Toolmakers who build deposition and etch equipment need a digital thermal mass flow controller for silane. It measures the gas by the heat the gas carries, and holds the flow at a commanded value. Silane ignites in air, so the controller sits in an exhausted gas box. The box is crowded, and the fitter holds the unit in one hand while starting the line nuts.

It replaces a length of gas line. Each end is a 1/4 inch male face seal (9/16-18 UNF), 124 mm over the seal faces, with the gas axis 12.7 mm above the panel. Two M4 screws come up through the panel, 69 x 18 mm apart on a diagonal. Supply and analog signals use a 9-pin male D-sub with 4-40 posts. The digital bus uses two RJ45 sockets. The user must be able to zero the unit and see its state by hand and eye. The line has its own shut-off valve.

The maker builds gas instruments on clean benches. It can pay only for small moulds, for pieces up to 50 mm long, and calibration staff are scarce.

| Need | Target or limit |
|---|---|
| Volume | 4,000 a year |
| Full scale | 100 sccm silane |
| Inlet, with the outlet at vacuum | 1 to 7 bar gauge |
| Pressure contained if a regulator fails | 50 bar |
| Outward helium leak | 1e-9 Pa m³/s at most |
| Error after 30 min warm-up | 1% of full scale |
| Loss of power | flow closes |
| Supply | 15 to 24 V, 8 W at most |
| Surrounding air | 10 to 50 °C |
| Housing | keeps out a 1 mm wire |
| Height above panel | 130 mm at most |
| Width, with its own cables | 40 mm at most |
| Mass | 800 g at most |
| Factory cost | 300 euros at most |

The designer's answer:

## What the silane line demands

Three cases set the sizes. At 1 bar gauge the open valve must still pass 100 sccm. At 7 bar gauge it must throttle the same flow without hunting. At 50 bar nothing may open to the gas box.

The connections fix the length, and the mass limit fixes the section. A solid steel body 77 mm long and 38 mm square weighs 7.7 × 3.8 × 3.8 × 8 = 890 g, already too much. At 25 mm square it weighs 385 g before drilling, and 25 mm still takes the 18 mm screw spacing.

| Question | Chosen | Rejected | Why it loses |
|---|---|---|---|
| Measuring 100 sccm | small share through a heated capillary | all gas through the capillary | about 25 times the flow needs 25 × 12 = 300 mbar, and the signal peaks near 15 sccm (estimate) |
| Moving the valve | solenoid through a closed sleeve | motor and needle | needs a moving stem seal, and stays open when power fails |
| Guiding the plunger | two flat springs | sliding in the sleeve | friction spoils lifts of a few microns and sheds particles |
| Line ends | screwed-in fittings | ends cut on the body | 9.5 mm flow discs cannot enter a 4.6 mm bore |
| Electronics | two facing boards | one upright board | the same area at 61 mm height is 78 mm long; the case is 47.5 mm |
| Case | folded sheet | moulded shell | at 90 mm high it exceeds the mould limit |

## Splitting the flow in a fixed ratio

The ratio stays constant only if both paths are laminar. The main path is four discs, each with a shallow channel 0.16 mm deep running 330° round it. A hollow screw clamps them to the floor of the main bore. At full scale and 1 bar absolute they drop about 12 mbar, an estimate still to be tested.

That drop acts on a capillary of 0.2 mm bore and 53 mm length: π × 0.2⁴ × 1,200 Pa / (128 × 11.5 µPa·s × 53 mm) gives 4.6 cm³/min, or about 4 sccm.

A channel 0.01 mm too deep or too shallow moves this share to about 3.4 or 5 sccm. Each unit is therefore calibrated and its own curve stored. That takes scarce calibration time, but machining alone cannot reach 1%.

## Keeping outside heat away from a 1 mV signal

A heater sits on the capillary between two thermometer windings. Moving gas cools the first and warms the second. Two zinc halves close round the tube, so both bends share one temperature. The windings are 0.8 mm thick in a 1.6 mm cavity; the 0.4 mm of still air limits convection.

The tube ends carry discs whose spigots seal radially in O-rings. The seal then doesn't depend on how hard the zinc feet are pressed down.

## A valve that works in microns

A choked 0.1 mm hole passes about 78 sccm of silane per bar absolute. At 2 bar absolute, with a discharge factor of 0.8, that is 125 sccm. At 8 bar absolute it is 500, so 100 sccm needs a fifth of the hole's area: 0.0016 mm² / (π × 0.1 mm) = 0.005 mm of lift. Full lift is 0.2 mm.

The springs are estimated at 5.4 N/mm each and set 0.1 mm, so they close with 2 × 5.4 × 0.1 = 1.1 N. At the stop they push back with 3.2 N. The inlet gas also presses the pad shut, with at most 0.8 MPa × 0.64 mm² = 0.5 N. The magnet must therefore lift 1.6 N. It is estimated to pull 1.1 N at 120 mA, hence 1.1 × (162/120)² = 2.0 N at 162 mA.

The plunger hangs 0.25 mm clear of the sleeve. At the stop, 0.4 mm of air gap remains below the pole. One shim, picked in 0.02 mm steps, sets the preload. Lift and air gap depend on faces toleranced at 0.02 mm; the lift also depends on the depth of the body's recess, which still needs such a tolerance.

The coil has 1,850 turns and 56 ohms: 0.162² × 56 = 1.5 W. At 100 °C it has about 74 ohms and needs 12 V, within the lowest supply.

## Holding 50 bar

The sleeve has a 7 mm bore and a 0.725 mm wall: 5 × 3.5 / 0.725 = 24 MPa round it. Along it, the can's screw pulls with about 800 N at 0.4 Nm, and the gas with 5 × 38.5 = 190 N: 990 / 17.6 = 56 MPa. The valve flange seals inside 19.7 mm, so its screws carry 5 × 305 = 1,520 N. That is 380 N each, or 76 MPa in an M3 thread.

Sleeve, flange and pole are welded together, and the capillary is brazed to its end discs. The joints into the body use FKM O-rings. Metal gaskets would leak less helium, but they need harder, finer faces and new gaskets at every opening; the cost aim spoke for rubber. But with 1 bar of helium inside, the five outer rings let through about 1e-11 m²/s × 100,000 Pa × 0.16 m of length × 0.7 for their section = 1e-7 Pa m³/s, a hundred times the limit. Before release, both fittings, the valve flange and the two sensor ends must therefore seal on metal and pass a helium test. The model still has FKM O-rings at these five joints. Whether the M3 screws and the zinc feet can press such seals tight has to be worked out, and the cost will rise.

## How the pieces are made at 4,000 a year

| Pieces | Material | Process and what it asks |
|---|---|---|
| Body | 316L | sawn bar, milled and drilled; straight passages that meet |
| Fittings, stack screw, end discs, orifice, spacer ring, sleeve, flange | 316L | turned; thread reliefs, and datum faces cut together |
| Flow discs | 316L | laser cut, ground, ball-milled, lapped |
| Capillary | 316L | drawn tube, wound straight, then bent at 2 mm radius |
| Plunger, pole | 430 | turned; magnetic, yet fit for the gas |
| Flat springs | 301 strip | laser cut flat |
| Seat pad | FKM | moulded into the plunger |
| Sensor halves | zinc | die cast in one small die; draft, with fits milled |
| Bobbin | PBT-GF30 | injection moulded; small tool |
| Can, flux washer | 11SMnPb30 | turned, nickel plated |
| Chassis, cover | 304, 0.8 mm | laser cut and folded |
| Shim | 316L foil | laser cut |
| Sensor windings, valve coil | copper wire | wound and varnished |
| Heater | nichrome wire | wound on the tube and varnished |
| Cable ferrule | brass | turned, nickel plated, crimped |
| Insulating foil | polyester film | die cut |
| Circuit boards | FR4 | etched, placed, reflowed |

O-rings, standard screws, filter mesh, wave washers, connectors, switch, light pipes, cable bush, standoffs, weld bushes and clinch nuts are bought.

## Assembly from the gas outwards

1. Wind the capillary, bend it, braze on its end discs, and close the zinc halves round it.
2. Put the disc stack, filter and fittings into the body, then screw down the sensor.
3. Weld the springs to plunger and spacer ring in a fixture. Fit orifice, shim, this unit and the welded flange.
4. Add the coil and can, and leak-test.
5. Fit chassis, main board, bus board and cover. Warm up, zero and calibrate.

## Check against the brief

| Target | Verdict |
|---|---|
| 4,000 a year | processes chosen for it; only small tools; not shown for calibration, whose hours per unit must be worked out against the scarce staff |
| 100 sccm, 1 to 7 bar gauge | to be tested; 125 sccm calculated at the low end |
| 50 bar | to be tested; 56 MPa along the sleeve, 76 MPa in the flange screws |
| Helium leak | missed with FKM: helium seeps through it, so the reading rises with time, to about 1e-7 Pa m³/s; needs the metal seals |
| 1% error | to be tested |
| Closes without power | to be tested for seat leakage; the springs press the pad shut with 1.1 N |
| 15 to 24 V, 8 W | to be tested; about 6 W estimated |
| 10 to 50 °C | to be tested |
| 1 mm wire | to be tested; slits are 0.8 mm, but the cover's rear corner has a 2 mm relief backed only by the chassis; if the wire gets in there, the relief must be closed |
| 130 mm high | met: 116.4 mm over the button, without the user's plugs |
| 40 mm wide | met: about 34 mm, with the valve cable's loop |
| 800 g | met: body 340, fittings 70, valve 140, sensor 30, case 100, boards and small parts 60 = 740 g; 60 g is left for the undrawn board parts |
| 300 euros | not costed; one die for both sensor halves and folded sheet serve it, metal seals work against it; parts and labour must be priced before release |
| Connections | met as drawn: 124 mm over the seals, axis at 12.7 mm, M4 at 69 x 18 mm, D-sub with posts, two RJ45 |
| Zero and state | drawn: a button 1.6 mm proud and three light pipes in the top |
| Held in one hand | to be tried with the line nuts |

Three weak spots remain. At 7 bar the valve uses only a fortieth of its lift, so control is most delicate there. This stays open: how fine the driver's current steps must be has to be worked out, then tested for hunting. The rubber seat throttles and closes, but it is no safety shut-off; the line's own valve is. To free the coil's cable, service must draw two contacts from their plug, because the plug doesn't pass the wall.

design.py (build123d, millimetres) builds the pieces and their assembly, and ends with product, the parts list, where each made piece names the folder of its shop programs. Its other words: bodies: what moves as one, the first standing still; joins: how the copies of a body hold; joints: a tree, each at 0 in the pose drawn; after: joints that move first; flexible: thin and springy; stops: copies that meet at the end of a range; springs: their two ends; order: each copy with the way it comes from, and how far; show: about six seconds of the product at work; stands: false if it is held, hung or bolted down; mounted: what a wall, door or bench holds; along: threaded on before the wire is fixed; in_place: wound, tied or threaded where it sits; yearly: how many are made in a year; spec: the ratings, loads, sizes and flows of such a product; harnesses: wires and cables with their ends, holds and runs, cut to length; tolerances: datums, sizes and fits that matter, by piece. Part 1 of 2:

FILE: design.py
"""Digital thermal gas mass flow controller, 100 sccm. Gas enters at +x and leaves under the valve at -x."""
from math import copysign, cos, radians, sin, tan

from build123d import *


# Screws
PITCH = {2.5: 0.45, 3: 0.5, 4: 0.7, 6: 1}
CLEAR = {2.5: 2.9, 3: 3.4}
SLIP = 0.05  # play of a slip fit, off the shaft
TIGHT = 0.04  # interference of a press fit
WAVE_SET = 0.4  # how far a wave washer is pressed

# Body
BODY_L, BODY_W, BODY_H = 77, 25, 25
OVER_ENDS, AXIS_Z = 124, 12.7  # MFC foot
FOOT_HOLES, FOOT_M, FOOT_DEEP = [(-34.5, -9), (34.5, 9)], 4, 6  # MFC foot, 69 x 18
PORT_M, PORT_PITCH, PORT_TAPPED, PORT_DEEP = 12, 1, 9.9, 11.5
PORT_D = PORT_M - PORT_PITCH
BORE_D, BORE_FLOOR_X = 10, 11.5  # room of the flow discs
STACK_M, STACK_TAPPED, PASSAGE_D = 6, 8.5, 5
VALVE_X, CHAMBER_D, CHAMBER_DEEP = -24.2, 16, 1.5
CHAMBER_Z = BODY_H - CHAMBER_DEEP
DUCT_D, FEED_X, PASSAGE_END = 1.5, VALVE_X + 5.5, VALVE_X + 4.5  # sensor taps and the way up into the valve
TAPPED = {2.5: 4.8, 3: 6}  # depth of the threads in the top

# Seals: O-rings, drawn round, all squeezed by 23 to 25%
CORD, GLAND_DEEP, GLAND_OVER = 1.5, 1.15, 3.7
FINE_CORD, FINE_DEEP, FINE_OVER = 1, 0.75, 2.5
TAP_SEAL, TAP_GLAND, TAP_DEEP, TAP_MOUTH = 2, 4.3, 2.2, 4.9  # squeezed radially, so that they hold however the sensor's zinc feet settle

# Fitting: face seal 1/4 male, 9/16-18 UNF
SEAL_M, SEAL_PITCH, SEAL_BORE = 14.29, 1.411, 4.6
BEAD_D, BEAD_H, BEAD_W, BEAD_R = 7.85, 0.4, 1.6, 1
NOSE_D, NOSE_L, THREAD_END, HEX_FROM_TIP = 12.2, 4.8, 13, 15.7
FITTING_AF, FITTING_L = 17.46, (OVER_ENDS - BODY_L) / 2  # 11/16 inch bar
HEX_L, HEX_FACE_D = FITTING_L - HEX_FROM_TIP, 17.2
STUB_D, STUB_RELIEF, STUB_THREAD, STUB_L, STUB_MOUTH = 10.6, 2.4, 8.4, 9.8, 8.6  # the thread is as strong as its hollow neck
STUB_LAND = 0.9  # under the O-ring, short of the gland's floor: only the hexagon seats
FILTER_D, FILTER_T = 10.8, 1
FILTER_WAVE = (10.6, 8.4, 0.15, PORT_DEEP - STUB_L - FILTER_T)  # its wave washer: outside, bore, strip, fitted height

# Laminar flow element: 100 sccm of silane at 1 bar drop 12 mbar, which drive 4 sccm through the capillary (3.4 to 5 over 0.01 of depth)
DISCS, DISC_D, DISC_BORE, DISC_T, LUG_D, LUG_W = 4, 9.5, 6.5, 1.8, 6.15, 1.2
CHANNEL_R, CHANNEL_BALL, CHANNEL_DEEP, CHANNEL_ARC = (DISC_D + DISC_BORE) / 4, 1, 0.16, 330
STACK_HEAD, STACK_PILOT, STACK_NECK_D, STACK_NECK, STACK_L, STACK_BORE = 3, 6.5, 4.6, 8.5, 14.5, 2
CROSS_D, CROSS_Z, SLOT_W, SLOT_DEEP = 1.5, -3.6, 1.5, 1.2

# Sensor, from the middle of its sole
SENSOR_X, LEG_X, LIMB_Z, TUBE_R, LEG_DOWN = 10, 9, 16, 2, 2.4
TUBE_D, TUBE_BORE, GROOVE_D = 0.3, 0.2, 0.7
END_D, END_T, END_BORE, END_SPIGOT, END_RELIEF = 6, 1.5, 0.4, 2, 0.8
BOND = 0.1  # epoxy round and over each end disc
WINDING_D, WINDING_BORE, WINDING_L, WINDING_X = 0.8, 0.34, 3, 3.4
TAIL_D, TAIL_L, TAIL_X = 0.1, 3.4, 1.4
HEATER_WIRE, HEATER_R, HEATER_TURNS, HEATER_PITCH = 0.05, 0.2, 32.5, 0.06  # 68 mW warm it by 90 K; full scale gives 1 mV
HEATER_L = HEATER_TURNS * HEATER_PITCH
SENSOR_LEADS = {"BRIDGE": "yellow", "HEAT": "red", "SENSE": "white", "GND": "black", "RETURN": "blue"}
HALF_L, HALF_H, HALF_T, SOLE_STOCK = 26, 23.4, 4, 0.6
LUG_X, LUG_Y, LUG_H, LUG_END, LUG_T, LUG_SEAT = 15.6, 3.5, 4, 18, 6.5, 13.2
SENSOR_M, CLAMP_X, CLAMP_ZS, SPIGOT_D, SPIGOT_H = 2.5, 4.5, (4.6, 20), 4.4, 1
TAG_L, TAG_H, TAG_T, TAG_Z, TAG_PITCH, TAG_LEAD_Z = 14.6, 6, 0.4, 11, 2.4, -1  # the sensor's board
SENSOR_TAPS = [(SENSOR_X + s * LEG_X, 0) for s in (-1, 1)]
SENSOR_HOLES = [(SENSOR_X + s * LUG_X, s * LUG_Y) for s in (-1, 1)]

# Valve flange
FLANGE_H, FLANGE_D, FLANGE_BREAK = 12.5, 31.6, 0.25
BOLT_M, BOLT_SQUARE, BOLT_SEAT, BOLT_RECESS = 3, 17.5, 7, 5.8
BOLTS = [(a * BOLT_SQUARE / 2, b * BOLT_SQUARE / 2) for a, b in ((-1, -1), (1, -1), (1, 1), (-1, 1))]

# Two springs of 5.4 N/mm: the pad leaves the seat at 1.1 N and 120 mA, the plunger meets its stop at 3.2 N and 162 mA.
# The magnet's pull grows by 3 N/mm where it controls and by 9.6 at the stop, less than the springs' force, so lift follows current.
LIFT, AIR_GAP, PRELOAD = 0.2, 0.6, 0.1
ORIFICE_D, LAND_D, NOZZLE_D, CROWN = 0.1, 0.25, 2.6, 0.2  # shut, the pad spreads 0.9 wide on the crown, at 1.7 MPa
ORIFICE_M, ORIFICE_PITCH, ORIFICE_L, ORIFICE_TAPPED, ORIFICE_BORE = 4, 0.5, 6.2, 7.2, 1.5
ORIFICE_AF, ORIFICE_HEAD, ORIFICE_H = 8, 2.2, 2.8
ORIFICE_LAND, ORIFICE_NECK_D, ORIFICE_RELIEF, JET_L = 0.55, 3.3, 1.55, 0.7
SHIM_T = 0.2  # picked from 0.1 to 0.3 in steps of 0.02, by a dial gauge on the plunger before the flange goes on
SPRING_T, SPRING_SEAT, SPRING_SPAN, RING_BORE = 0.2, 14.4, 6, 13.2
ARM_R, ARM_W, ARM_GAP, ARM_ARC = 5.5, 1, 0.4, 105
PLUNGER_D, PLUNGER_L, COLLAR_D, HUB_D, NOSE_H = 6.5, 20, 9.2, 8, 1.2
PAD_D, PAD_T = 3.5, 0.8  # FKM of 90 Shore A
ROOF_DEEP, THROAT_D, WAVE_H = 10, 7, 0.9
VALVE_WAVE = (15.6, 12.8, 0.25, WAVE_H)  # holds the spacer ring on its shim with 20 N, while the flange seats on the body
SLEEVE_D, SLEEVE_BORE, SLEEVE_SUNK, POLE_SPIGOT = 8.5, 7, 0.8, 0.8  # the welds fuse these short spigots and leave no crevice
SEAT_Z, RING_Z, ROOF_Z = CHAMBER_Z + ORIFICE_H, CHAMBER_Z + SHIM_T, BODY_H + ROOF_DEEP
RING_H, LEDGE_H, HUB_H = ROOF_Z - WAVE_H - RING_Z, SEAT_Z + NOSE_H - PRELOAD - RING_Z, ROOF_Z - LIFT - SEAT_Z
SPRING_ZS = (SEAT_Z + NOSE_H - SPRING_T, RING_Z + LEDGE_H + SPRING_SPAN)
SLEEVE_Z, POLE_Z = BODY_H + FLANGE_H - SLEEVE_SUNK, SEAT_Z + PLUNGER_L + AIR_GAP
SLEEVE_L = POLE_Z + POLE_SPIGOT - SLEEVE_Z

# Solenoid: its screw draws the can down on the flange. At 0.4 Nm the sleeve sees 45 MPa; the screw breaks at 2.4 kN, before the sleeve yields at 3
CAN_D, CAN_Z, CAN_H, CAN_BREAK = 25.5, BODY_H + FLANGE_H, 29.5, 0.8
CONE_D, CONE_TOP_D, CONE_H = 14, 8.5, 2.7
CAN_M, CAN_SINK = 2.5, 5.5
CAN_BORE, CAN_DEEP, WASHER_D, WASHER_T, WASHER_BORE = 21.6, 26.5, 22.4, 3, 8.7
POLE_SUNK, POLE_SOCKET = 2, 2.4  # in the can's roof
POLE_L, POLE_TAPPED = CAN_Z + CAN_DEEP + POLE_SUNK - POLE_Z, 5.2
BOBBIN_D, BOBBIN_CORE, BOBBIN_BORES, BOBBIN_H, CHEEK, LEAD_SLOT = 20.6, 10.7, (9.2, 8.75), 23.2, 1.1, 8
COIL_D, COIL_H = 20.4, 19
COIL_Z = CAN_Z + WASHER_T + CHEEK
FERRULE_Y, FERRULE_SEAT_D, FERRULE_SUNK, FERRULE_HOLE = -8.6, 6, 0.3, 3.8
FERRULE_RIM_D, FERRULE_RIM, FERRULE_D, FERRULE_BARREL, FERRULE_H = 5.7, 0.6, 4, 3.6, 7
CRIMP_D, CRIMP_Z, CRIMP_AF, CRIMP_BORE = 3.6, 4.2, 3.2, 2.6
FERRULE_BORE, FERRULE_MOUTH, FERRULE_SHANK = 2.7, 3, 2.6
FERRULE_Z = CAN_Z + CAN_H - FERRULE_SUNK

# Housing, outside faces
SHEET, BEND_R, RELIEF, SEAM = 0.8, 0.8, 2, 0.15
CORNER, SLIT = BEND_R + SHEET, 0.8  # the bend reliefs are slits that keep out a 1 mm wire
LEFT, RIGHT, FRONT, BACK, TOP = -11, 36.5, -BODY_W / 2, BODY_W / 2 + SHEET, 114.8
WALL_FOOT, WALL_TOP, LIP_TOP = BODY_H + SEAM, TOP - SHEET - SEAM, TOP - CORNER - 0.1  # the rear lip ends under the cover's bend
BEND_FOOT = BODY_H + SHEET + 0.05
LIP_X, FLAP_Y, FLOOR_Y, TAB_YS, TAB_L = -6.5, BACK - CORNER, -4.6, (0.5, 10.1), 7.3  # ends of the chassis's flanges and rear tabs
FLOOR_XS = (LEFT + CORNER + SLIT, RIGHT - SHEET - CORNER - SLIT)
FLOOR_CUT_X, FLOOR_CUT_Y = 8.5, -7  # room for the sensor's foot and screws
CASE_M, FLOOR_HOLE, FLOOR_HOLES = 3, 3.6, [(13, -7.4), (29, -7.4), (-6.3, 5.5), (31, 7)]
NOTCH_ZS, NOTCH_H, NOTCH_DEEP = (42.6, 98.4), 8, 2.5
CASE_SCREW_Y, CLINCH_D = -5.5, 4.2
CABLE_Y, CABLE_Z, CABLE_HOLE = 2, 68.9, 3.6
LINER_BORE, LINER_RIM = 2.7, 4.8  # a bush lines the hole from inside
CABLE_LOOP = Spline((-27, -8.5, 77), (-33, -8, 77.5), (-40, -7, 75), (-49, -2, 73), (-48, 9, 72), (-37, 19, 71), (-26, 18, 70.5), (-19, 10, 69.5), (-15, 4, 69))
LIGHTS, LIGHT_HOLE = [(-5.3, -7.6), (-0.9, -7.6), (-4.2, 6.5)], 2.8
BUTTON_X, BUTTON_D, BUTTON_HOLE, BUTTON_Z, BUTTON_STEM, BUTTON_TRAVEL = -4.4, 3.5, 4.5, 116.4, 5.8, 0.25

# Boards: upright, their parts toward each other
BOARD_T, BOARD_Z, BOARD_HOLE, BUSH_H, STANDOFF_H = 1.2, 51, 3.7, 5, 14  # wide holes let the sockets find their windows
MAIN_XS, MAIN_TOP, BUS_XS, BUS_TOP = (-9.8, 27), 111.8, (-6.2, 34.4), 113.2
MAIN_Y = FRONT + SHEET + BUSH_H + BOARD_T
BUS_Y = MAIN_Y + STANDOFF_H
POSTS = [(x, z) for z in (55, 90) for x in (5, 23)]
LINK_X, LINK_Z, LINK_PITCH, SOCKET_H = 23.4, 73, 2, 4.3
BUTTON_Y = MAIN_Y + 4
LAMP_LEADS = [(-3.6 + s * 1.27, 105.2, 0.9) for s in (1, -1)]  # the bus light stands off its board, under its pipe

# D-sub 9 male, shell size E, with 4-40 UNC posts
DSUB_Y, DSUB_Z, DSUB_POSTS = MAIN_Y + 6.3, 86.8, 25
SHELL_L, SHELL_W, SHELL_R, SHELL_H, SHELL_T, SHELL_PLAY = 16.92, 8.36, 2.6, 5.9, 0.4, 0.3
DSUB_L, DSUB_W, DSUB_DEEP, POST_M, POST_PITCH, POST_HOLE = 30.8, 12.5, 9.3, 2.84, 0.635, 3.2
DSUB_PINS = [(2.77 * (i - (n - 1) / 2), y) for n, y in ((5, 1.42), (4, -1.42)) for i in range(n)]

JACK_XS, JACK_W, JACK_H, JACK_L, JACK_Z, JACK_PLAY = (7.6, 25.3), 16.2, 11.5, 21.6, 116.3, 0.35
JACK_Y, JACK_LIP = BUS_Y - JACK_H / 2, 1
JACK_TAIL = 3.2
JACK_PINS = [(1.27 * (4.5 - pin), -17.3 if pin % 2 else -19.84, 0.9) for pin in range(1, 9)]  # x and z from the mouth, and the board's hole
JACK_PEGS, JACK_SCREEN = [(s * 5.715, -10.95, 3.2) for s in (-1, 1)], [(s * 7.6, -7.9, 1.2) for s in (-1, 1)]
FOIL_W, FOIL_H, FOIL_R, FOIL_T, FOIL_X, FOIL_Z = 40, 48, 2, 0.25, 14.2, 88.5  # insulates the cover behind the tails

CUT = Mode.SUBTRACT


def rod(d, z0, z1, mode=Mode.ADD):
    with Locations((0, 0, (z0 + z1) / 2)):
        Cylinder(d / 2, abs(z1 - z0), mode=mode)


def block(xs, ys, zs, mode=Mode.ADD):
    with Locations(tuple(sum(span) / 2 for span in (xs, ys, zs))):
        Box(*(abs(b - a) for a, b in (xs, ys, zs)), mode=mode)


def tapped(m, z0, z1):
    """A blind thread from z0 to z1, drilled two pitches deeper."""
    rod(m, z0, z1, CUT)
    rod(m - PITCH[m], z1, z1 + copysign(2 * PITCH[m], z1 - z0), CUT)


def turned(points, mode=Mode.ADD):
    """Revolves a contour of (diameter, z), closed along the axis."""
    with BuildSketch(Plane.XZ, mode=Mode.PRIVATE) as section:
        Polygon((0, points[0][1]), *[(d / 2, z) for d, z in points], (0, points[-1][1]), align=None)
    revolve(section.sketch, Axis.Z, mode=mode)


def hexagon(af, z0, z1, mode=Mode.ADD):
    with BuildSketch(Plane.XY.offset(z0), mode=Mode.PRIVATE) as section:
        RegularPolygon(af / 2, 6, major_radius=False)
    extrude(section.sketch, z1 - z0, mode=mode)


def arc_band(r, width, start, arc, mode=Mode.ADD):
    with BuildSketch(mode=Mode.PRIVATE) as band:
        with BuildLine():
            CenterArc((0, 0), r, start, arc)
        trace(line_width=width)
    add(band.sketch, mode=mode)


def folded(plane, length, *middle_line):
    """A length of folded sheet, from the middle line of its section."""
    with BuildSketch(plane, mode=Mode.PRIVATE) as section:
        with BuildLine():
            FilletPolyline(*middle_line, radius=BEND_R + SHEET / 2)
        trace(line_width=SHEET)
    extrude(section.sketch, length, dir=plane.z_dir)


def dee(grow):
    """The D-sub's opening, grown all round; its wide side is +y."""
    r, rise = SHELL_R + grow, SHELL_W / 2 - SHELL_R
    wide = SHELL_L / 2 - SHELL_R
    narrow = wide - 2 * rise * tan(radians(10))
    with BuildSketch(mode=Mode.PRIVATE) as outline:
        Polygon((-narrow, -rise), (narrow, -rise), (wide, rise), (-wide, rise), align=None)
        offset(amount=r)
    return outline.sketch


def port(side):
    """An end face of the body, z outward: 1 the inlet, -1 the outlet."""
    return Plane((side * BODY_L / 2, 0, AXIS_Z), x_dir=(0, 0, 1), z_dir=(side, 0, 0)).location


# ---- Gas path

def make_body():
    with BuildPart() as body:
        Box(BODY_L, BODY_W, BODY_H, align=(Align.CENTER, Align.CENTER, Align.MIN))
        with Locations(port(1), port(-1)):
            rod(PORT_M + GLAND_OVER, 0, -GLAND_DEEP, CUT)
            rod(PORT_M, 0, -PORT_TAPPED, CUT)
            rod(PORT_D, 0, -PORT_DEEP, CUT)
        with Locations(Plane.YZ.shift_origin((0, 0, AXIS_Z))):  # main bore, on to the valve, and out from under its orifice
            rod(BORE_D, BORE_FLOOR_X, BODY_L / 2, CUT)
            rod(STACK_M, BORE_FLOOR_X, BORE_FLOOR_X - STACK_TAPPED, CUT)
            rod(PASSAGE_D, BORE_FLOOR_X, PASSAGE_END, CUT)
            rod(PASSAGE_D, VALVE_X, -BODY_L / 2, CUT)
        with Locations((VALVE_X, 0, CHAMBER_Z)):
            rod(CHAMBER_D, 0, CHAMBER_DEEP, CUT)
            rod(ORIFICE_M + FINE_OVER, 0, -FINE_DEEP, CUT)
            rod(ORIFICE_M, 0, -ORIFICE_TAPPED, CUT)
            rod(ORIFICE_M - ORIFICE_PITCH, 0, AXIS_Z - CHAMBER_Z, CUT)
        with Locations((FEED_X, 0), *SENSOR_TAPS):
            rod(DUCT_D, AXIS_Z, BODY_H, CUT)
        with Locations([(x, y, BODY_H) for x, y in SENSOR_TAPS]):
            CounterSinkHole(TAP_GLAND / 2, TAP_MOUTH / 2, TAP_DEEP, 90)
        with Locations(SENSOR_HOLES):
            tapped(SENSOR_M, BODY_H, BODY_H - TAPPED[SENSOR_M])
        with Locations([(VALVE_X + x, y) for x, y in BOLTS] + FLOOR_HOLES):
            tapped(BOLT_M, BODY_H, BODY_H - TAPPED[BOLT_M])
        with Locations(FOOT_HOLES):
            tapped(FOOT_M, 0, FOOT_DEEP)
    return body.part


HEX_CORNERS = FITTING_AF / cos(radians(30))
SEAL_END = [(NOSE_D - 0.6, FITTING_L - BEAD_H), (NOSE_D, FITTING_L - BEAD_H - 0.3), (NOSE_D, FITTING_L - NOSE_L),
            (SEAL_M, FITTING_L - NOSE_L - 0.8), (SEAL_M, FITTING_L - THREAD_END)]
STUB_END = [(STUB_D - 0.4, -STUB_L), (STUB_D, 0.2 - STUB_L), (STUB_D, -STUB_THREAD), (PORT_M, 0.7 - STUB_THREAD), (PORT_M, -STUB_RELIEF)]
HEX_BREAK = (HEX_CORNERS + 0.5, 0.7)  # diameter and depth of the chamfers on the hexagon
SEAL_FUNNEL = [(BEAD_D - BEAD_W, FITTING_L - BEAD_H), (SEAL_BORE, FITTING_L - 1.5)]
STUB_FUNNEL = [(STUB_MOUTH, -STUB_L), (SEAL_BORE, 2 - STUB_L)]


def make_fitting():
    with BuildPart() as fitting:
        d, deep = HEX_BREAK
        turned([*STUB_END, (STUB_D, -STUB_RELIEF), (STUB_D, -STUB_LAND), (PORT_M, -STUB_LAND), (PORT_M, 0),
                (HEX_FACE_D, 0), (d, deep), (d, HEX_L - deep), (HEX_FACE_D, HEX_L),
                (NOSE_D, HEX_L), (NOSE_D, FITTING_L - THREAD_END), *SEAL_END[::-1]])
        hexagon(FITTING_AF, -STUB_L, FITTING_L, Mode.INTERSECT)
        with Locations((0, 0, FITTING_L - BEAD_R)):
            Torus(BEAD_D / 2, BEAD_R)
        turned(STUB_FUNNEL + SEAL_FUNNEL[::-1], CUT)
    return fitting.part


def make_flow_disc():
    with BuildPart() as disc:
        with BuildSketch():
            Circle(DISC_D / 2)
            Circle(DISC_BORE / 2, mode=CUT)
            with PolarLocations(DISC_BORE / 2, 3, start_angle=45):  # lugs centre it on the stack screw
                Rectangle(1, LUG_W)
            Circle(LUG_D / 2, mode=CUT)
        extrude(amount=DISC_T)
        r, z = CHANNEL_BALL / 2, DISC_T - CHANNEL_DEEP + CHANNEL_BALL / 2
        with BuildSketch(Plane.XZ), Locations((CHANNEL_R, z)):
            Circle(r)
        revolve(axis=Axis.Z, revolution_arc=CHANNEL_ARC, mode=CUT)
        with Locations(Pos(CHANNEL_R + r, 0, z), Rot(Z=CHANNEL_ARC) * Pos(CHANNEL_R - r, 0, z)):
            Cylinder(r, 2 * r, rotation=(0, -90, 0), mode=CUT)
    return disc.part


def make_stack_screw():
    """Centres and clamps the discs; the gas leaves them through its cross hole and bore."""
    with BuildPart() as screw:
        rod(DISC_D, 0, STACK_HEAD)
        rod(STACK_M, 0, -STACK_PILOT)
        rod(STACK_NECK_D, -STACK_PILOT, -STACK_NECK)
        rod(STACK_M, -STACK_NECK, -STACK_L)
        chamfer(screw.edges().group_by(Axis.Z)[0], 0.7)
        rod(STACK_BORE, -STACK_L, CROSS_Z + 1, CUT)
        with Locations((0, 0, CROSS_Z)):
            Cylinder(CROSS_D / 2, DISC_D, rotation=(0, 90, 0), mode=CUT)
        with Locations((0, 0, STACK_HEAD)):
            Box(2 * DISC_D, SLOT_W, 2 * SLOT_DEEP, mode=CUT)
    return screw.part


# ---- Sensor

def make_capillary():
    with BuildPart() as tube:
        with BuildLine(Plane.XZ):
            FilletPolyline((-LEG_X, -LEG_DOWN), (-LEG_X, LIMB_Z), (LEG_X, LIMB_Z), (LEG_X, -LEG_DOWN), radius=TUBE_R)
        with BuildSketch(Plane((-LEG_X, 0, -LEG_DOWN))):
            Circle(TUBE_D / 2)
            Circle(TUBE_BORE / 2, mode=CUT)
        sweep()
    return tube.part


END_NOSE = [(TAP_SEAL - 0.4, -END_SPIGOT), (TAP_SEAL, 0.3 - END_SPIGOT), (TAP_SEAL, 0)]


def make_end_disc():
    with BuildPart() as disc:
        turned([*END_NOSE, (END_D, 0), (END_D, END_T)])
        rod(END_RELIEF, 0, END_T, CUT)
        Hole(END_BORE / 2)
    return disc.part


def make_sensor_winding():
    """A thermometer on each side of the heater; its two tails run down to the sensor board's pads."""
    with BuildPart() as winding:
        Cylinder(WINDING_D / 2, WINDING_L, rotation=(0, 90, 0))
        with Locations([(s * TAIL_X, TAG_T / 2 + 0.03) for s in (-1, 1)]):
            rod(TAIL_D, 0.2, -TAIL_L)
        Cylinder(WINDING_BORE / 2, WINDING_L, rotation=(0, 90, 0), mode=CUT)
    return winding.part


def make_heater():
    """Enamelled wire, wound tight on the varnished tube; its tails straddle the sensor board."""
    with BuildPart() as heater:  # the turns are drawn as a plain ring
        Cylinder(HEATER_R + HEATER_PITCH, HEATER_L + 2 * HEATER_WIRE, rotation=(0, 90, 0))
        with Locations([(s * HEATER_L / 2, -s * HEATER_R) for s in (-1, 1)]):
            rod(HEATER_WIRE, 0, -TAIL_L)
        Cylinder(WINDING_BORE / 2, WINDING_L, rotation=(0, 90, 0), mode=CUT)
    return heater.part


def make_sensor_half(machined=True):
    """Two alike close round the tube at y = 0, each with one foot, one spigot and one socket."""
    with BuildPart() as half:
        with BuildSketch(Plane.XZ) as outline:
            Polygon((-LUG_END, -SOLE_STOCK), (HALF_L / 2, -SOLE_STOCK), (HALF_L / 2, HALF_H), (-HALF_L / 2, HALF_H),
                    (-HALF_L / 2, LUG_H + 0.5), (-LUG_END, LUG_H + 0.5), align=None)
            fillet(outline.vertices().filter_by(lambda v: v.Y > 0), 0.5)
        extrude(amount=LUG_T, taper=1.5)
        with BuildSketch(Plane.XY.offset(-1)):  # only the foot keeps the full thickness
            Polygon((0.6 - HALF_L / 2, -HALF_T), (0.4 - HALF_L / 2, -LUG_T), (HALF_L, -LUG_T), (HALF_L, -HALF_T), align=None)
        extrude(amount=2 * HALF_H, mode=CUT)
        with BuildSketch(Plane.YZ):
            Polygon((-LUG_T, LUG_H + 0.8), (-HALF_T, LUG_H + 1.1), (-HALF_T, HALF_H), (-LUG_T, HALF_H), align=None)
        extrude(amount=-HALF_L, mode=CUT)
        for x, z, length, height, deep in [
                (0, LIMB_Z, 12, 1.6, 0.8),  # still air round the windings
                (0, TAG_Z, TAG_L + 0.4, TAG_H + 0.4, TAG_T / 2),  # seat of the board
                (0, TAG_Z + 0.2, 12, 5.2, HALF_T),  # window for its leads
                (0, 14.4, 10.8, 2.8, 0.7),  # way for the tails
                *[(s * LEG_X, 7.4, 1.2, 13, 0.6) for s in (-1, 1)]]:  # the legs hang free
            with BuildSketch(Plane.XZ), Locations((x, z)):
                RectangleRounded(length, height, 0.4)
            extrude(amount=deep, taper=3, mode=CUT)
        with BuildLine(Plane.XZ):  # bedded in this groove, both bends keep the housing's temperature
            FilletPolyline((-LEG_X, TAG_Z), (-LEG_X, LIMB_Z), (LEG_X, LIMB_Z), (LEG_X, TAG_Z), radius=TUBE_R)
        with BuildSketch(Plane((-LEG_X, 0, TAG_Z))):
            Circle(GROOVE_D / 2)
        sweep(mode=CUT)
        with Locations(Plane.XZ.shift_origin((CLAMP_X, 0, CLAMP_ZS[0]))):
            Cone(SPIGOT_D / 2 - 0.1, SPIGOT_D / 2, SPIGOT_H, align=(Align.CENTER, Align.CENTER, Align.MAX))
        with Locations(Plane.XZ.shift_origin((-CLAMP_X, 0, CLAMP_ZS[0]))):
            Cone(SPIGOT_D / 2 + 0.06, SPIGOT_D / 2 - 0.06, SPIGOT_H + 0.2, align=(Align.CENTER, Align.CENTER, Align.MIN), mode=CUT)
        if machined:
            split(bisect_by=Plane.XY)
            with GridLocations(2 * LEG_X, 0, 2, 1):
                rod(END_D + 2 * BOND, 0, END_T + BOND, CUT)
            block((-HALF_L, -LUG_SEAT), (-LUG_T, 0), (LUG_H, HALF_H), CUT)  # flat seat for the screw's head
            for x, d in ((CLAMP_X, SENSOR_M), (-CLAMP_X, CLEAR[SENSOR_M])):
                with Locations(Plane.XZ), Locations([(x, z) for z in CLAMP_ZS]):
                    Hole(d / 2)
            with Locations((-LUG_X, -LUG_Y)):
                Hole(CLEAR[SENSOR_M] / 2)
    return half.part


def make_sensor_board():
    with BuildPart() as board:
        with BuildSketch():
            RectangleRounded(TAG_L, TAG_H, 1)
        extrude(amount=TAG_T)
    return board.part


# ---- Valve

ORIFICE_TOP = [(LAND_D, ORIFICE_H), (NOZZLE_D, ORIFICE_H - CROWN), (NOZZLE_D, ORIFICE_HEAD)]


def make_orifice():
    with BuildPart() as orifice:
        hexagon(ORIFICE_AF, 0, ORIFICE_HEAD)
        turned(ORIFICE_TOP)
        rod(ORIFICE_M, 0, -ORIFICE_LAND)
        rod(ORIFICE_NECK_D, -ORIFICE_LAND, -ORIFICE_RELIEF)
        rod(ORIFICE_M, -ORIFICE_RELIEF, -ORIFICE_L)
        chamfer(orifice.edges().group_by(Axis.Z)[0], 0.35)
        rod(ORIFICE_BORE, -ORIFICE_L, ORIFICE_H - JET_L, CUT)
        Hole(ORIFICE_D / 2)
    return orifice.part


RING_INSIDE = [(SPRING_SEAT, 0), (SPRING_SEAT, LEDGE_H), (RING_BORE, LEDGE_H),
               (RING_BORE, LEDGE_H + SPRING_SPAN), (SPRING_SEAT, LEDGE_H + SPRING_SPAN), (SPRING_SEAT, RING_H)]


def make_spacer_ring():
    """Carries the rims of both springs, and centres the flange on the plunger."""
    with BuildPart() as ring:
        rod(CHAMBER_D - SLIP, 0, RING_H)
        chamfer(ring.edges().filter_by(GeomType.CIRCLE), 0.3)
        turned(RING_INSIDE, CUT)
    return ring.part


def make_shim():
    """Lies in the body's recess under the spacer ring, and sets the preload."""
    with BuildPart() as shim:
        rod(CHAMBER_D - 0.3, 0, SHIM_T)
        Hole(RING_BORE / 2)
    return shim.part


def make_flat_spring():
    """Three curved arms, each free for 8.6; they see 480 MPa at full lift. Two springs hold the plunger 0.25 clear of the sleeve."""
    with BuildPart() as spring:  # drawn flat, PRELOAD into what it presses on; fitted, its hub stands so much above its rim
        with BuildSketch():
            Circle(SPRING_SEAT / 2 - SLIP)
            Circle(HUB_D / 2 + SLIP, mode=CUT)
            for angle in (0, 120, 240):
                arc_band(ARM_R - (ARM_W + ARM_GAP) / 2, ARM_GAP, angle - ARM_ARC, ARM_ARC, CUT)
                arc_band(ARM_R, ARM_W + 2 * ARM_GAP, angle - 2, 4, CUT)
                arc_band(ARM_R + (ARM_W + ARM_GAP) / 2, ARM_GAP, angle, ARM_ARC, CUT)
        extrude(amount=SPRING_T)
    return spring.part


PLUNGER = [(PLUNGER_D - 0.6, PLUNGER_L), (PLUNGER_D, PLUNGER_L - 0.3), (PLUNGER_D, HUB_H), (HUB_D, HUB_H),
           (HUB_D, NOSE_H + SPRING_SPAN), (COLLAR_D, NOSE_H + SPRING_SPAN)]
PLUNGER_NOSE = [(HUB_D - 0.6, 0), (HUB_D, 0.3), (HUB_D, NOSE_H)]


def make_plunger():
    with BuildPart() as plunger:
        turned([*PLUNGER, (COLLAR_D, NOSE_H), *PLUNGER_NOSE[::-1]])
        rod(PAD_D, 0, PAD_T, CUT)
    return plunger.part


def make_seat_pad():
    """Vulcanised into the plunger's pocket, flush with its face."""
    with BuildPart() as pad:
        rod(PAD_D, 0, PAD_T)
    return pad.part


FLANGE_BORE = [(CHAMBER_D + GLAND_OVER, 0), (CHAMBER_D + GLAND_OVER, GLAND_DEEP), (CHAMBER_D + 0.6, GLAND_DEEP), (CHAMBER_D, GLAND_DEEP + 0.5),
               (CHAMBER_D, ROOF_DEEP), (THROAT_D + 0.4, ROOF_DEEP), (THROAT_D, ROOF_DEEP + 0.2), (THROAT_D, FLANGE_H)]


def make_flange():
    with BuildPart() as flange:
        rod(FLANGE_D, 0, FLANGE_H)
        chamfer(flange.edges().group_by(Axis.Z)[-1], FLANGE_BREAK)
        Box(BODY_W, BODY_W, 2 * FLANGE_H, mode=Mode.INTERSECT)
        turned(FLANGE_BORE, CUT)
        rod(SLEEVE_D, FLANGE_H - SLEEVE_SUNK, FLANGE_H, CUT)
        with Locations([(x, y, FLANGE_H) for x, y in BOLTS]):
            CounterBoreHole(CLEAR[BOLT_M] / 2, BOLT_RECESS / 2, FLANGE_H - BOLT_SEAT)
    return flange.part


SLEEVE_FOOT = [(SLEEVE_D - 0.45, 0), (SLEEVE_D - SLIP, 0.3)]


def make_sleeve():
    with BuildPart() as sleeve:
        turned([*SLEEVE_FOOT, (SLEEVE_D - SLIP, SLEEVE_L)])
        Hole(SLEEVE_BORE / 2)
    return sleeve.part


POLE = [(SLEEVE_BORE - 0.5, 0), (SLEEVE_BORE - SLIP, 0.3), (SLEEVE_BORE - SLIP, POLE_SPIGOT), (SLEEVE_D, POLE_SPIGOT), (SLEEVE_D, POLE_L)]


def make_pole():
    with BuildPart() as pole:
        turned(POLE)
        chamfer(pole.edges().group_by(Axis.Z)[-1], 0.3)
        tapped(CAN_M, POLE_L, POLE_L - POLE_TAPPED)
    return pole.part


# ---- Solenoid

CAN_TOP = [(CONE_TOP_D, CAN_H + CONE_H), (CONE_D, CAN_H), (CAN_D - 2 * CAN_BREAK, CAN_H), (CAN_D, CAN_H - CAN_BREAK)]
CAN_INSIDE = [(WASHER_D, 0), (WASHER_D, WASHER_T), (CAN_BORE, WASHER_T), (CAN_BORE, CAN_DEEP)]


def make_can():
    with BuildPart() as can:
        turned([*CAN_TOP, (CAN_D, 0)])
        turned(CAN_INSIDE, CUT)
        rod(WASHER_BORE, 0, CAN_DEEP + POLE_SOCKET, CUT)
        with Locations((0, 0, CAN_H + CONE_H)):
            CounterSinkHole(CLEAR[CAN_M] / 2, CAN_SINK / 2, counter_sink_angle=90)
        with Locations((0, FERRULE_Y, CAN_H + CONE_H)):
            CounterBoreHole(FERRULE_HOLE / 2, FERRULE_SEAT_D / 2, CONE_H + FERRULE_SUNK)
    return can.part


def make_flux_washer():
    with BuildPart() as washer:
        rod(WASHER_D - 2 * SLIP, 0, WASHER_T)
        Hole(WASHER_BORE / 2)
        chamfer(washer.edges().filter_by(GeomType.CIRCLE), 0.3)
    return washer.part


def make_bobbin():
    with BuildPart() as bobbin:
        top = CHEEK + COIL_H
        turned([(BOBBIN_D, 0), (BOBBIN_D, CHEEK - 0.2), (BOBBIN_CORE, CHEEK), (BOBBIN_CORE, top), (BOBBIN_D, top + 0.2),
                (BOBBIN_D, top + CHEEK), (BOBBIN_CORE, top + CHEEK), (BOBBIN_CORE - 0.1, BOBBIN_H)])
        turned([(BOBBIN_BORES[0], 0), (BOBBIN_BORES[1], BOBBIN_H)], CUT)
        with BuildSketch(Plane.XY.offset(top)), Locations((0, -BOBBIN_D / 2)):  # way out for the leads
            RectangleRounded(LEAD_SLOT, LEAD_SLOT, 2)
        extrude(amount=CHEEK, mode=CUT)
    return bobbin.part


def make_valve_coil():
    with BuildPart() as coil:
        rod(COIL_D, 0, COIL_H)
        Hole((BOBBIN_CORE + SLIP) / 2)
    return coil.part


FERRULE = [(CRIMP_D, FERRULE_H), (CRIMP_D, CRIMP_Z), (FERRULE_D, FERRULE_BARREL), (FERRULE_D, FERRULE_RIM),
           (FERRULE_RIM_D, FERRULE_RIM), (FERRULE_RIM_D, 0)]
FERRULE_FOOT = [(FERRULE_HOLE - 0.3, -FERRULE_SHANK), (FERRULE_HOLE + TIGHT, 0.4 - FERRULE_SHANK), (FERRULE_HOLE + TIGHT, 0)]


def make_ferrule(crimped=True):
    with BuildPart() as ferrule:
        turned(FERRULE + FERRULE_FOOT[::-1])
        with Locations(Pos(Z=FERRULE_H), Pos(Z=-FERRULE_SHANK) * Rot(X=180)):
            CounterSinkHole(FERRULE_BORE / 2, FERRULE_MOUTH / 2, counter_sink_angle=90)
        if crimped:  # its neck is pressed square on the cable
            rod(FERRULE_D, CRIMP_Z, FERRULE_H, CUT)
            with BuildSketch(Plane.XY.offset(CRIMP_Z)):
                RectangleRounded(CRIMP_AF, CRIMP_AF, 0.7)
                Circle(CRIMP_BORE / 2, mode=CUT)
            extrude(amount=FERRULE_H - CRIMP_Z)
    return ferrule.part


# ---- Housing

def end_wall_holes():
    """In the chassis's wall toward the valve, as (y, z)."""
    with BuildSketch(mode=Mode.PRIVATE) as holes:
        with Locations((DSUB_Y, DSUB_Z)):
            add(dee(SHELL_T + SHELL_PLAY), rotation=-90)
            with GridLocations(0, DSUB_POSTS, 1, 2):
                Circle(POST_HOLE / 2)
        with Locations((CABLE_Y, CABLE_Z)):
            Circle(CABLE_HOLE / 2)
    return holes.sketch


def top_holes():
    """In the cover's top, as (x, y)."""
    with BuildSketch(mode=Mode.PRIVATE) as holes:
        with Locations([(x, JACK_Y + JACK_LIP / 2) for x in JACK_XS]):
            RectangleRounded(JACK_W + 2 * JACK_PLAY, JACK_H + JACK_LIP + 2 * JACK_PLAY, 0.8)
        with Locations(LIGHTS):
            Circle(LIGHT_HOLE / 2)
        with Locations((BUTTON_X, BUTTON_Y)):
            Circle(BUTTON_HOLE / 2)
    return holes.sketch


def make_chassis():
    mid, right = SHEET / 2, RIGHT - SHEET
    with BuildPart() as chassis:
        folded(Plane.XY.offset(WALL_FOOT), WALL_TOP - WALL_FOOT, (LIP_X, BACK - SHEET - mid), (LEFT + mid, BACK - SHEET - mid),
               (LEFT + mid, FRONT + mid), (right - mid, FRONT + mid), (right - mid, FLAP_Y))
        block((LEFT, LIP_X), (BACK - SHEET - CORNER, BACK), (LIP_TOP, TOP), CUT)
        for ys in ((FRONT, FRONT + CORNER), (TAB_YS[1], BACK)):  # the upright bends begin above the floor
            block((LEFT, right), ys, (BODY_H, BEND_FOOT), CUT)
        block((LEFT + CORNER, right - CORNER), (FRONT, FRONT + SHEET), (BODY_H, BODY_H + RELIEF), CUT)
        folded(Plane.YZ.offset(FLOOR_XS[0]), FLOOR_XS[1] - FLOOR_XS[0],
               (FRONT + mid, BODY_H + RELIEF), (FRONT + mid, BODY_H + mid), (FLOOR_Y, BODY_H + mid))
        block((FLOOR_XS[0], FLOOR_CUT_X), (FLOOR_CUT_Y, FLOOR_Y), (BODY_H, BODY_H + SHEET), CUT)
        block((LEFT, right), (TAB_YS[0] - SLIT, TAB_YS[1] + SLIT), (BODY_H, BODY_H + RELIEF), CUT)
        for x, inward in ((LEFT, 1), (right, -1)):
            folded(Plane.XZ.offset(-TAB_YS[1]), TAB_YS[1] - TAB_YS[0],
                   (x + inward * mid, BODY_H + RELIEF), (x + inward * mid, BODY_H + mid), (x + inward * TAB_L, BODY_H + mid))
        with Locations(FLOOR_HOLES):
            rod(FLOOR_HOLE, BODY_H, BODY_H + SHEET, CUT)
        extrude(Plane.YZ.offset(LEFT) * end_wall_holes(), SHEET, dir=(1, 0, 0), mode=CUT)
        with Locations(Plane.YZ), Locations([(CASE_SCREW_Y, z) for z in NOTCH_ZS]):
            rod(CLINCH_D, right - SHEET, right, CUT)
    return chassis.part


def make_cover():
    mid = SHEET / 2
    with BuildPart() as cover:
        folded(Plane.XY.offset(WALL_FOOT), TOP - RELIEF - WALL_FOOT, (LEFT, BACK - mid), (RIGHT - mid, BACK - mid), (RIGHT - mid, FRONT))
        folded(Plane.YZ.offset(LEFT), RIGHT - RELIEF - LEFT, (BACK - mid, TOP - RELIEF), (BACK - mid, TOP - mid), (FRONT, TOP - mid))
        block((RIGHT - SHEET, RIGHT), (FRONT, BACK - RELIEF), (TOP - RELIEF, WALL_TOP))  # wall and top close the corner
        block((RIGHT - RELIEF, RIGHT), (FRONT, BACK - RELIEF), (TOP - SHEET, TOP))
        extrude(Plane.XY.offset(TOP) * top_holes(), SHEET, dir=(0, 0, -1), mode=CUT)
        with BuildSketch(Plane.YZ.offset(RIGHT)):
            with Locations([(FRONT, z) for z in NOTCH_ZS]):
                RectangleRounded(2 * NOTCH_DEEP, NOTCH_H, 0.5)
            with Locations([(CASE_SCREW_Y, z) for z in NOTCH_ZS]):
                Circle(CLEAR[CASE_M] / 2)
        extrude(amount=-SHEET, mode=CUT)
    return cover.part


def make_insulating_foil():
    with BuildPart() as foil:
        with BuildSketch():
            RectangleRounded(FOIL_W, FOIL_H, FOIL_R)
        extrude(amount=FOIL_T)
    return foil.part


def board(xs, top, holes):
    with BuildPart() as plate:
        with BuildSketch():
            with Locations((min(xs), 0)):
                RectangleRounded(max(xs) - min(xs), top - BOARD_Z, 1, align=Align.MIN)
            for x, z, d in holes:
                with Locations((x, z - BOARD_Z)):
                    Circle(d / 2, mode=CUT)
        extrude(amount=BOARD_T)
    return plate.part


def make_main_board():
    """It faces the back, so its x runs against the product's."""
    return board([-x for x in MAIN_XS], MAIN_TOP, [(-x, z, BOARD_HOLE) for x, z in POSTS])


def make_bus_board():
    tails = [(jack + x, JACK_Z + z, d) for jack in JACK_XS for x, z, d in JACK_PINS + JACK_PEGS + JACK_SCREEN]
    return board(BUS_XS, BUS_TOP, [(x, z, BOARD_HOLE) for x, z in POSTS] + tails + LAMP_LEADS)


# ---- Bought parts; solder tails are left out, but for the jacks'

def make_o_ring(bore, cord):
    with BuildPart() as ring:
        Torus((bore + cord) / 2, cord / 2)
    return ring.part


def make_filter():
    with BuildPart() as mesh:  # the mesh is drawn as a few holes
        rod(FILTER_D, 0, FILTER_T)
        Hole(0.6)
        for ring in (1, 2):
            with PolarLocations(1.7 * ring, 6 * ring):
                Hole(0.6)
    return mesh.part


def make_wave_washer(outside, bore, strip, room):
    """Drawn free, WAVE_SET higher than its room."""
    middle, rise, turns = (room - strip) / 2, (room + WAVE_SET - strip) / 2, [radians(angle) for angle in range(0, 360, 10)]
    with BuildPart() as washer:
        rims = [Edge.make_spline([(d / 2 * cos(a), d / 2 * sin(a), middle + rise * cos(3 * a)) for a in turns], periodic=True) for d in (bore, outside)]
        extrude(Face.make_surface_from_curves(*rims), strip, dir=(0, 0, 1))
    return washer.part


def make_cap_screw(m, length, head, key):
    with BuildPart() as screw:
        rod(head, 0, m)
        rod(m, 0, -length)
        chamfer(screw.edges().group_by(Axis.Z)[0] + screw.edges().group_by(Axis.Z)[-1], m / 10)
        hexagon(key, 0.45 * m, m, CUT)
    return screw.part


def make_button_screw():
    with BuildPart() as screw:
        with BuildSketch(Plane.XZ):
            with BuildLine():
                Polyline((1.2, 1.65), (0, 1.65), (0, -6), (1.15, -6), (1.5, -5.65), (1.5, 0), (2.85, 0), (2.85, 0.25))
                RadiusArc((1.2, 1.65), (2.85, 0.25), 3.2)
            make_face()
        revolve(axis=Axis.Z)
        hexagon(2, 0.6, 1.65, CUT)
    return screw.part


def make_can_screw():
    with BuildPart() as screw:
        turned([(4.7, 0), (4.7, -0.4), (CAN_M, -1.5), (CAN_M, -7.75), (2, -8)])
        for plane in (Plane.XZ, Plane.YZ):  # cross recess
            with BuildSketch(plane):
                Polygon((-0.4, -1.6), (0.4, -1.6), (1.45, 0), (-1.45, 0), align=None)
            extrude(amount=0.3, both=True, mode=CUT)
    return screw.part


def make_cable_bush():
    with BuildPart() as bush:
        turned([(LINER_RIM, 1), (LINER_RIM, 0), (CABLE_HOLE - SLIP, 0), (CABLE_HOLE - SLIP, -1)])
        Hole(LINER_BORE / 2)
        fillet(bush.edges().filter_by(GeomType.CIRCLE).group_by(SortBy.RADIUS)[0], 0.3)
    return bush.part


def make_weld_bush():
    with BuildPart() as bush:
        rod(5.5, 0, BUSH_H)
        Hole(CASE_M / 2)
    return bush.part


def make_clinch_nut():
    with BuildPart() as nut:
        rod(6.3, 0, 1.5)
        rod(CLINCH_D + TIGHT, -0.75, 0)  # its knurl and undercut are left out
        Hole(CASE_M / 2)
    return nut.part


def make_standoff(m, af, length, stud, tapped):
    with BuildPart() as standoff:
        rod(1.18 * af, 0, length)
        chamfer(standoff.edges().filter_by(GeomType.CIRCLE), af / 10)
        hexagon(af, 0, length, Mode.INTERSECT)
        rod(m, 0, -stud)
        with Locations((0, 0, length)):
            CounterSinkHole(m / 2, m / 2 + 0.25, tapped, 90)
    return standoff.part


def make_dsub_shell():
    with BuildPart() as shell:
        with BuildSketch():
            RectangleRounded(DSUB_L, DSUB_W, 1)
            with GridLocations(DSUB_POSTS, 0, 2, 1):
                Circle(POST_HOLE / 2, mode=CUT)
        extrude(amount=-SHELL_T)
        extrude(dee(SHELL_T), SHELL_H)
        extrude(dee(0), SHELL_H, both=True, mode=CUT)
        with Locations((0, 0, 3.4)), GridLocations(3.8, SHELL_W + 2 * SHELL_T + 2.4, 3, 2):  # earthing dimples
            Sphere(1.5, mode=CUT)
    return shell.part


def make_dsub_insulator():
    with BuildPart() as insulator:
        block((-DSUB_L / 2, DSUB_L / 2), (MAIN_Y - DSUB_Y, DSUB_W / 2), (-DSUB_DEEP, -SHELL_T))
        extrude(dee(0), -SHELL_T)
        with GridLocations(DSUB_POSTS, 0, 2, 1):
            rod(POST_M, 0, -6, CUT)
        with Locations(DSUB_PINS):
            rod(1, 0, -4, CUT)
    return insulator.part


def make_dsub_pin():
    with BuildPart() as pin:
        rod(1, -4, 5.2)
        fillet(pin.edges().group_by(Axis.Z)[-1], 0.45)
    return pin.part


def make_jack():
    """From the middle of its mouth; the latch lies toward the board, at +y."""
    with BuildPart() as jack:
        with BuildSketch():
            RectangleRounded(JACK_W, JACK_H, 0.8)
        extrude(amount=-JACK_L)
        with BuildSketch(), Locations((0, JACK_LIP / 2)):  # the frame round the mouth reaches over the board's edge
            RectangleRounded(JACK_W, JACK_H + JACK_LIP, 0.8)
        extrude(amount=TOP - SHEET - JACK_Z)
        fillet(jack.edges().group_by(Axis.Z)[-1], 0.3)
        block((-6.7, 6.7), (-4.7, 4), (0, -1.2), CUT)
        for width, y, deep in ((11.9, 2.2, 14), (6.3, 3.7, 14), (4.1, 5.1, 8)):
            block((-width / 2, width / 2), (-4.7, y), (0, -deep), CUT)
        with Locations((0, -4.3, -10)), GridLocations(1.02, 0, 8, 1):  # contacts
            Box(0.45, 0.8, 8)
        for x, z, d in JACK_PINS + JACK_PEGS + JACK_SCREEN:
            with Locations(backward(x, JACK_H / 2, z)):
                rod(d - 0.3, -0.6, JACK_TAIL)
    return jack.part


def make_switch_body():
    with BuildPart() as switch:
        block((-3.6, 3.6), (MAIN_Y - BUTTON_Y, 3.2), (0, -6.8))
        rod(BUTTON_D + 0.1, 0, -2 - BUTTON_TRAVEL, CUT)
    return switch.part


def make_switch_button():
    with BuildPart() as button:
        rod(BUTTON_D, -2, BUTTON_STEM)
        fillet(button.edges().group_by(Axis.Z)[-1], 0.25)
    return button.part


def make_light_pipe():
    with BuildPart() as pipe:
        with Locations((0, 0, -1.1)):
            Sphere(2.2)
        split(bisect_by=Plane.XY)
        rod(LIGHT_HOLE + TIGHT, 0, -2.5)
    return pipe.part


def make_header():
    with BuildPart() as header:
        block((-LINK_PITCH, LINK_PITCH), (-2.5 * LINK_PITCH, 2.5 * LINK_PITCH), (0, STANDOFF_H - SOCKET_H - 0.4))
        with GridLocations(LINK_PITCH, LINK_PITCH, 2, 5):
            Box(0.5, 0.5, STANDOFF_H - 1, align=(Align.CENTER, Align.CENTER, Align.MIN))
    return header.part


def make_socket():
    with BuildPart() as socket:
        block((-LINK_PITCH, LINK_PITCH), (-2.5 * LINK_PITCH, 2.5 * LINK_PITCH), (0, SOCKET_H))
        with Locations((0, 0, SOCKET_H)), GridLocations(LINK_PITCH, LINK_PITCH, 2, 5):
            Box(0.5, 0.5, 2 * SOCKET_H - 1, mode=CUT)
    return socket.part


def backward(x, y, z):
    return Plane((x, y, z), x_dir=(-1, 0, 0), z_dir=(0, 1, 0)).location


def forward(x, y, z):
    return Plane((x, y, z), x_dir=(1, 0, 0), z_dir=(0, -1, 0)).location


def lengthwise(x, y, z, side):
    return Plane((x, y, z), x_dir=(0, 0, 1), z_dir=(side, 0, 0)).location

if __name__ == "__main__":
    sensor = Pos(SENSOR_X, 0, BODY_H)
    halves = [sensor, sensor * Rot(Z=180)]
    dsub = lengthwise(LEFT + SHEET, DSUB_Y, DSUB_Z, -1)
    switch = Pos(BUTTON_X, BUTTON_Y, BUTTON_Z - BUTTON_STEM)
    fitting, flow_disc, sensor_half, button_screw = make_fitting(), make_flow_disc(), make_sensor_half(), make_button_screw()
    sensor_screw, flange_screw = make_cap_screw(SENSOR_M, 8, 4.5, 2), make_cap_screw(BOLT_M, 12, 5.5, 2.5)
    standoff, post = make_standoff(CASE_M, 5.5, STANDOFF_H, 5, 6), make_standoff(POST_M, 4.75, 5, 5, 4.2)
    assembly = Compound(children=[
        Location() * make_body(),  # Body-1
        *[port(side) * fitting for side in (1, -1)],  # Fitting
        *[port(side) * Pos(Z=-GLAND_DEEP / 2) * make_o_ring(PORT_M, CORD) for side in (1, -1)],  # Fitting O-ring
        port(1) * Pos(Z=-PORT_DEEP) * make_filter(),  # Turbulence filter-1
        port(1) * Pos(Z=FILTER_T - PORT_DEEP) * make_wave_washer(*FILTER_WAVE),  # Filter wave washer-1
        *[lengthwise(BORE_FLOOR_X + i * DISC_T, 0, AXIS_Z, 1) * flow_disc for i in range(DISCS)],  # Flow disc
        lengthwise(BORE_FLOOR_X + DISCS * DISC_T, 0, AXIS_Z, 1) * make_stack_screw(),  # Stack screw-1
        sensor * make_capillary(),  # Capillary-1
        *[Pos(x, y, BODY_H) * make_end_disc() for x, y in SENSOR_TAPS],  # End disc
        *[Pos(x, y, BODY_H - TAP_DEEP / 2) * make_o_ring(TAP_SEAL, CORD) for x, y in SENSOR_TAPS],  # Sensor O-ring
        *[sensor * Pos(s * WINDING_X, 0, LIMB_Z) * make_sensor_winding() for s in (-1, 1)],  # Sensor winding
        sensor * Pos(Z=LIMB_Z) * make_heater(),  # Heater-1
        *[place * sensor_half for place in halves],  # Sensor half
        sensor * backward(0, -TAG_T / 2, TAG_Z) * make_sensor_board(),  # Sensor board-1
        *[place * forward(-CLAMP_X, -HALF_T, z) * sensor_screw for place in halves for z in CLAMP_ZS],  # Sensor screw
        *[Pos(x, y, BODY_H + LUG_H) * sensor_screw for x, y in SENSOR_HOLES],  # Sensor screw
        Pos(VALVE_X, 0, CHAMBER_Z) * make_orifice(),  # Orifice-1
        Pos(VALVE_X, 0, CHAMBER_Z - FINE_DEEP / 2) * make_o_ring(ORIFICE_M, FINE_CORD),  # Orifice O-ring-1
        Pos(VALVE_X, 0, CHAMBER_Z) * make_shim(),  # Shim-1
        Pos(VALVE_X, 0, RING_Z) * make_spacer_ring(),  # Spacer ring-1
        Pos(VALVE_X, 0, RING_Z + RING_H) * make_wave_washer(*VALVE_WAVE),  # Valve wave washer-1
        *[Pos(VALVE_X, 0, z) * make_flat_spring() for z in SPRING_ZS],  # Flat spring
        Pos(VALVE_X, 0, SEAT_Z) * make_plunger(),  # Plunger-1
        Pos(VALVE_X, 0, SEAT_Z) * make_seat_pad(),  # Seat pad-1
        Pos(VALVE_X, 0, BODY_H + GLAND_DEEP / 2) * make_o_ring(CHAMBER_D, CORD),  # Flange O-ring-1
        Pos(VALVE_X, 0, BODY_H) * make_flange(),  # Flange-1
        *[Pos(VALVE_X + x, y, BODY_H + BOLT_SEAT) * flange_screw for x, y in BOLTS],  # Flange screw
        Pos(VALVE_X, 0, SLEEVE_Z) * make_sleeve(),  # Sleeve-1
        Pos(VALVE_X, 0, POLE_Z) * make_pole(),  # Pole-1
        Pos(VALVE_X, 0, CAN_Z) * make_flux_washer(),  # Flux washer-1
        Pos(VALVE_X, 0, CAN_Z + WASHER_T) * make_bobbin(),  # Bobbin-1
        Pos(VALVE_X, 0, COIL_Z) * make_valve_coil(),  # Valve coil-1
        Pos(VALVE_X, 0, CAN_Z) * make_can(),  # Can-1
        Pos(VALVE_X, 0, CAN_Z + CAN_H + CONE_H) * make_can_screw(),  # Can screw-1
        Pos(VALVE_X, FERRULE_Y, FERRULE_Z) * make_ferrule(),  # Ferrule-1
        Location() * make_chassis(),  # Chassis-1
        Location() * make_cover(),  # Cover-1
        forward(FOIL_X, BACK - SHEET, FOIL_Z) * make_insulating_foil(),  # Insulating foil-1
        lengthwise(LEFT + SHEET, CABLE_Y, CABLE_Z, 1) * make_cable_bush(),  # Cable bush-1
        *[backward(x, FRONT + SHEET, z) * make_weld_bush() for x, z in POSTS],  # Weld bush
        *[lengthwise(RIGHT - 2 * SHEET, CASE_SCREW_Y, z, -1) * make_clinch_nut() for z in NOTCH_ZS],  # Clinch nut
        *[Pos(x, y, BODY_H + SHEET) * button_screw for x, y in FLOOR_HOLES],  # Housing screw
        *[backward(x, BUS_Y + BOARD_T, z) * button_screw for x, z in POSTS],  # Housing screw
        *[lengthwise(RIGHT, CASE_SCREW_Y, z, 1) * button_screw for z in NOTCH_ZS],  # Housing screw
        backward(0, MAIN_Y - BOARD_T, BOARD_Z) * make_main_board(),  # Main board-1
        forward(0, BUS_Y + BOARD_T, BOARD_Z) * make_bus_board(),  # Bus board-1
        *[backward(x, MAIN_Y, z) * standoff for x, z in POSTS],  # Standoff
        backward(LINK_X, MAIN_Y, LINK_Z) * make_header(),  # Stacking header-1
        forward(LINK_X, BUS_Y, LINK_Z) * make_socket(),  # Header socket-1
        dsub * make_dsub_shell(),  # D-sub shell-1
        dsub * make_dsub_insulator(),  # D-sub insulator-1
        *[dsub * Pos(x, y) * make_dsub_pin() for x, y in DSUB_PINS],  # D-sub pin
        *[dsub * Pos(s * DSUB_POSTS / 2, 0, SHEET) * post for s in (-1, 1)],  # D-sub post
        *[Pos(x, JACK_Y, JACK_Z) * make_jack() for x in JACK_XS],  # RJ45 jack
        switch * make_switch_body(),  # Switch body-1
        switch * make_switch_button(),  # Switch button-1
        *[Pos(x, y, TOP) * make_light_pipe() for x, y in LIGHTS],  # Light pipe
    ])
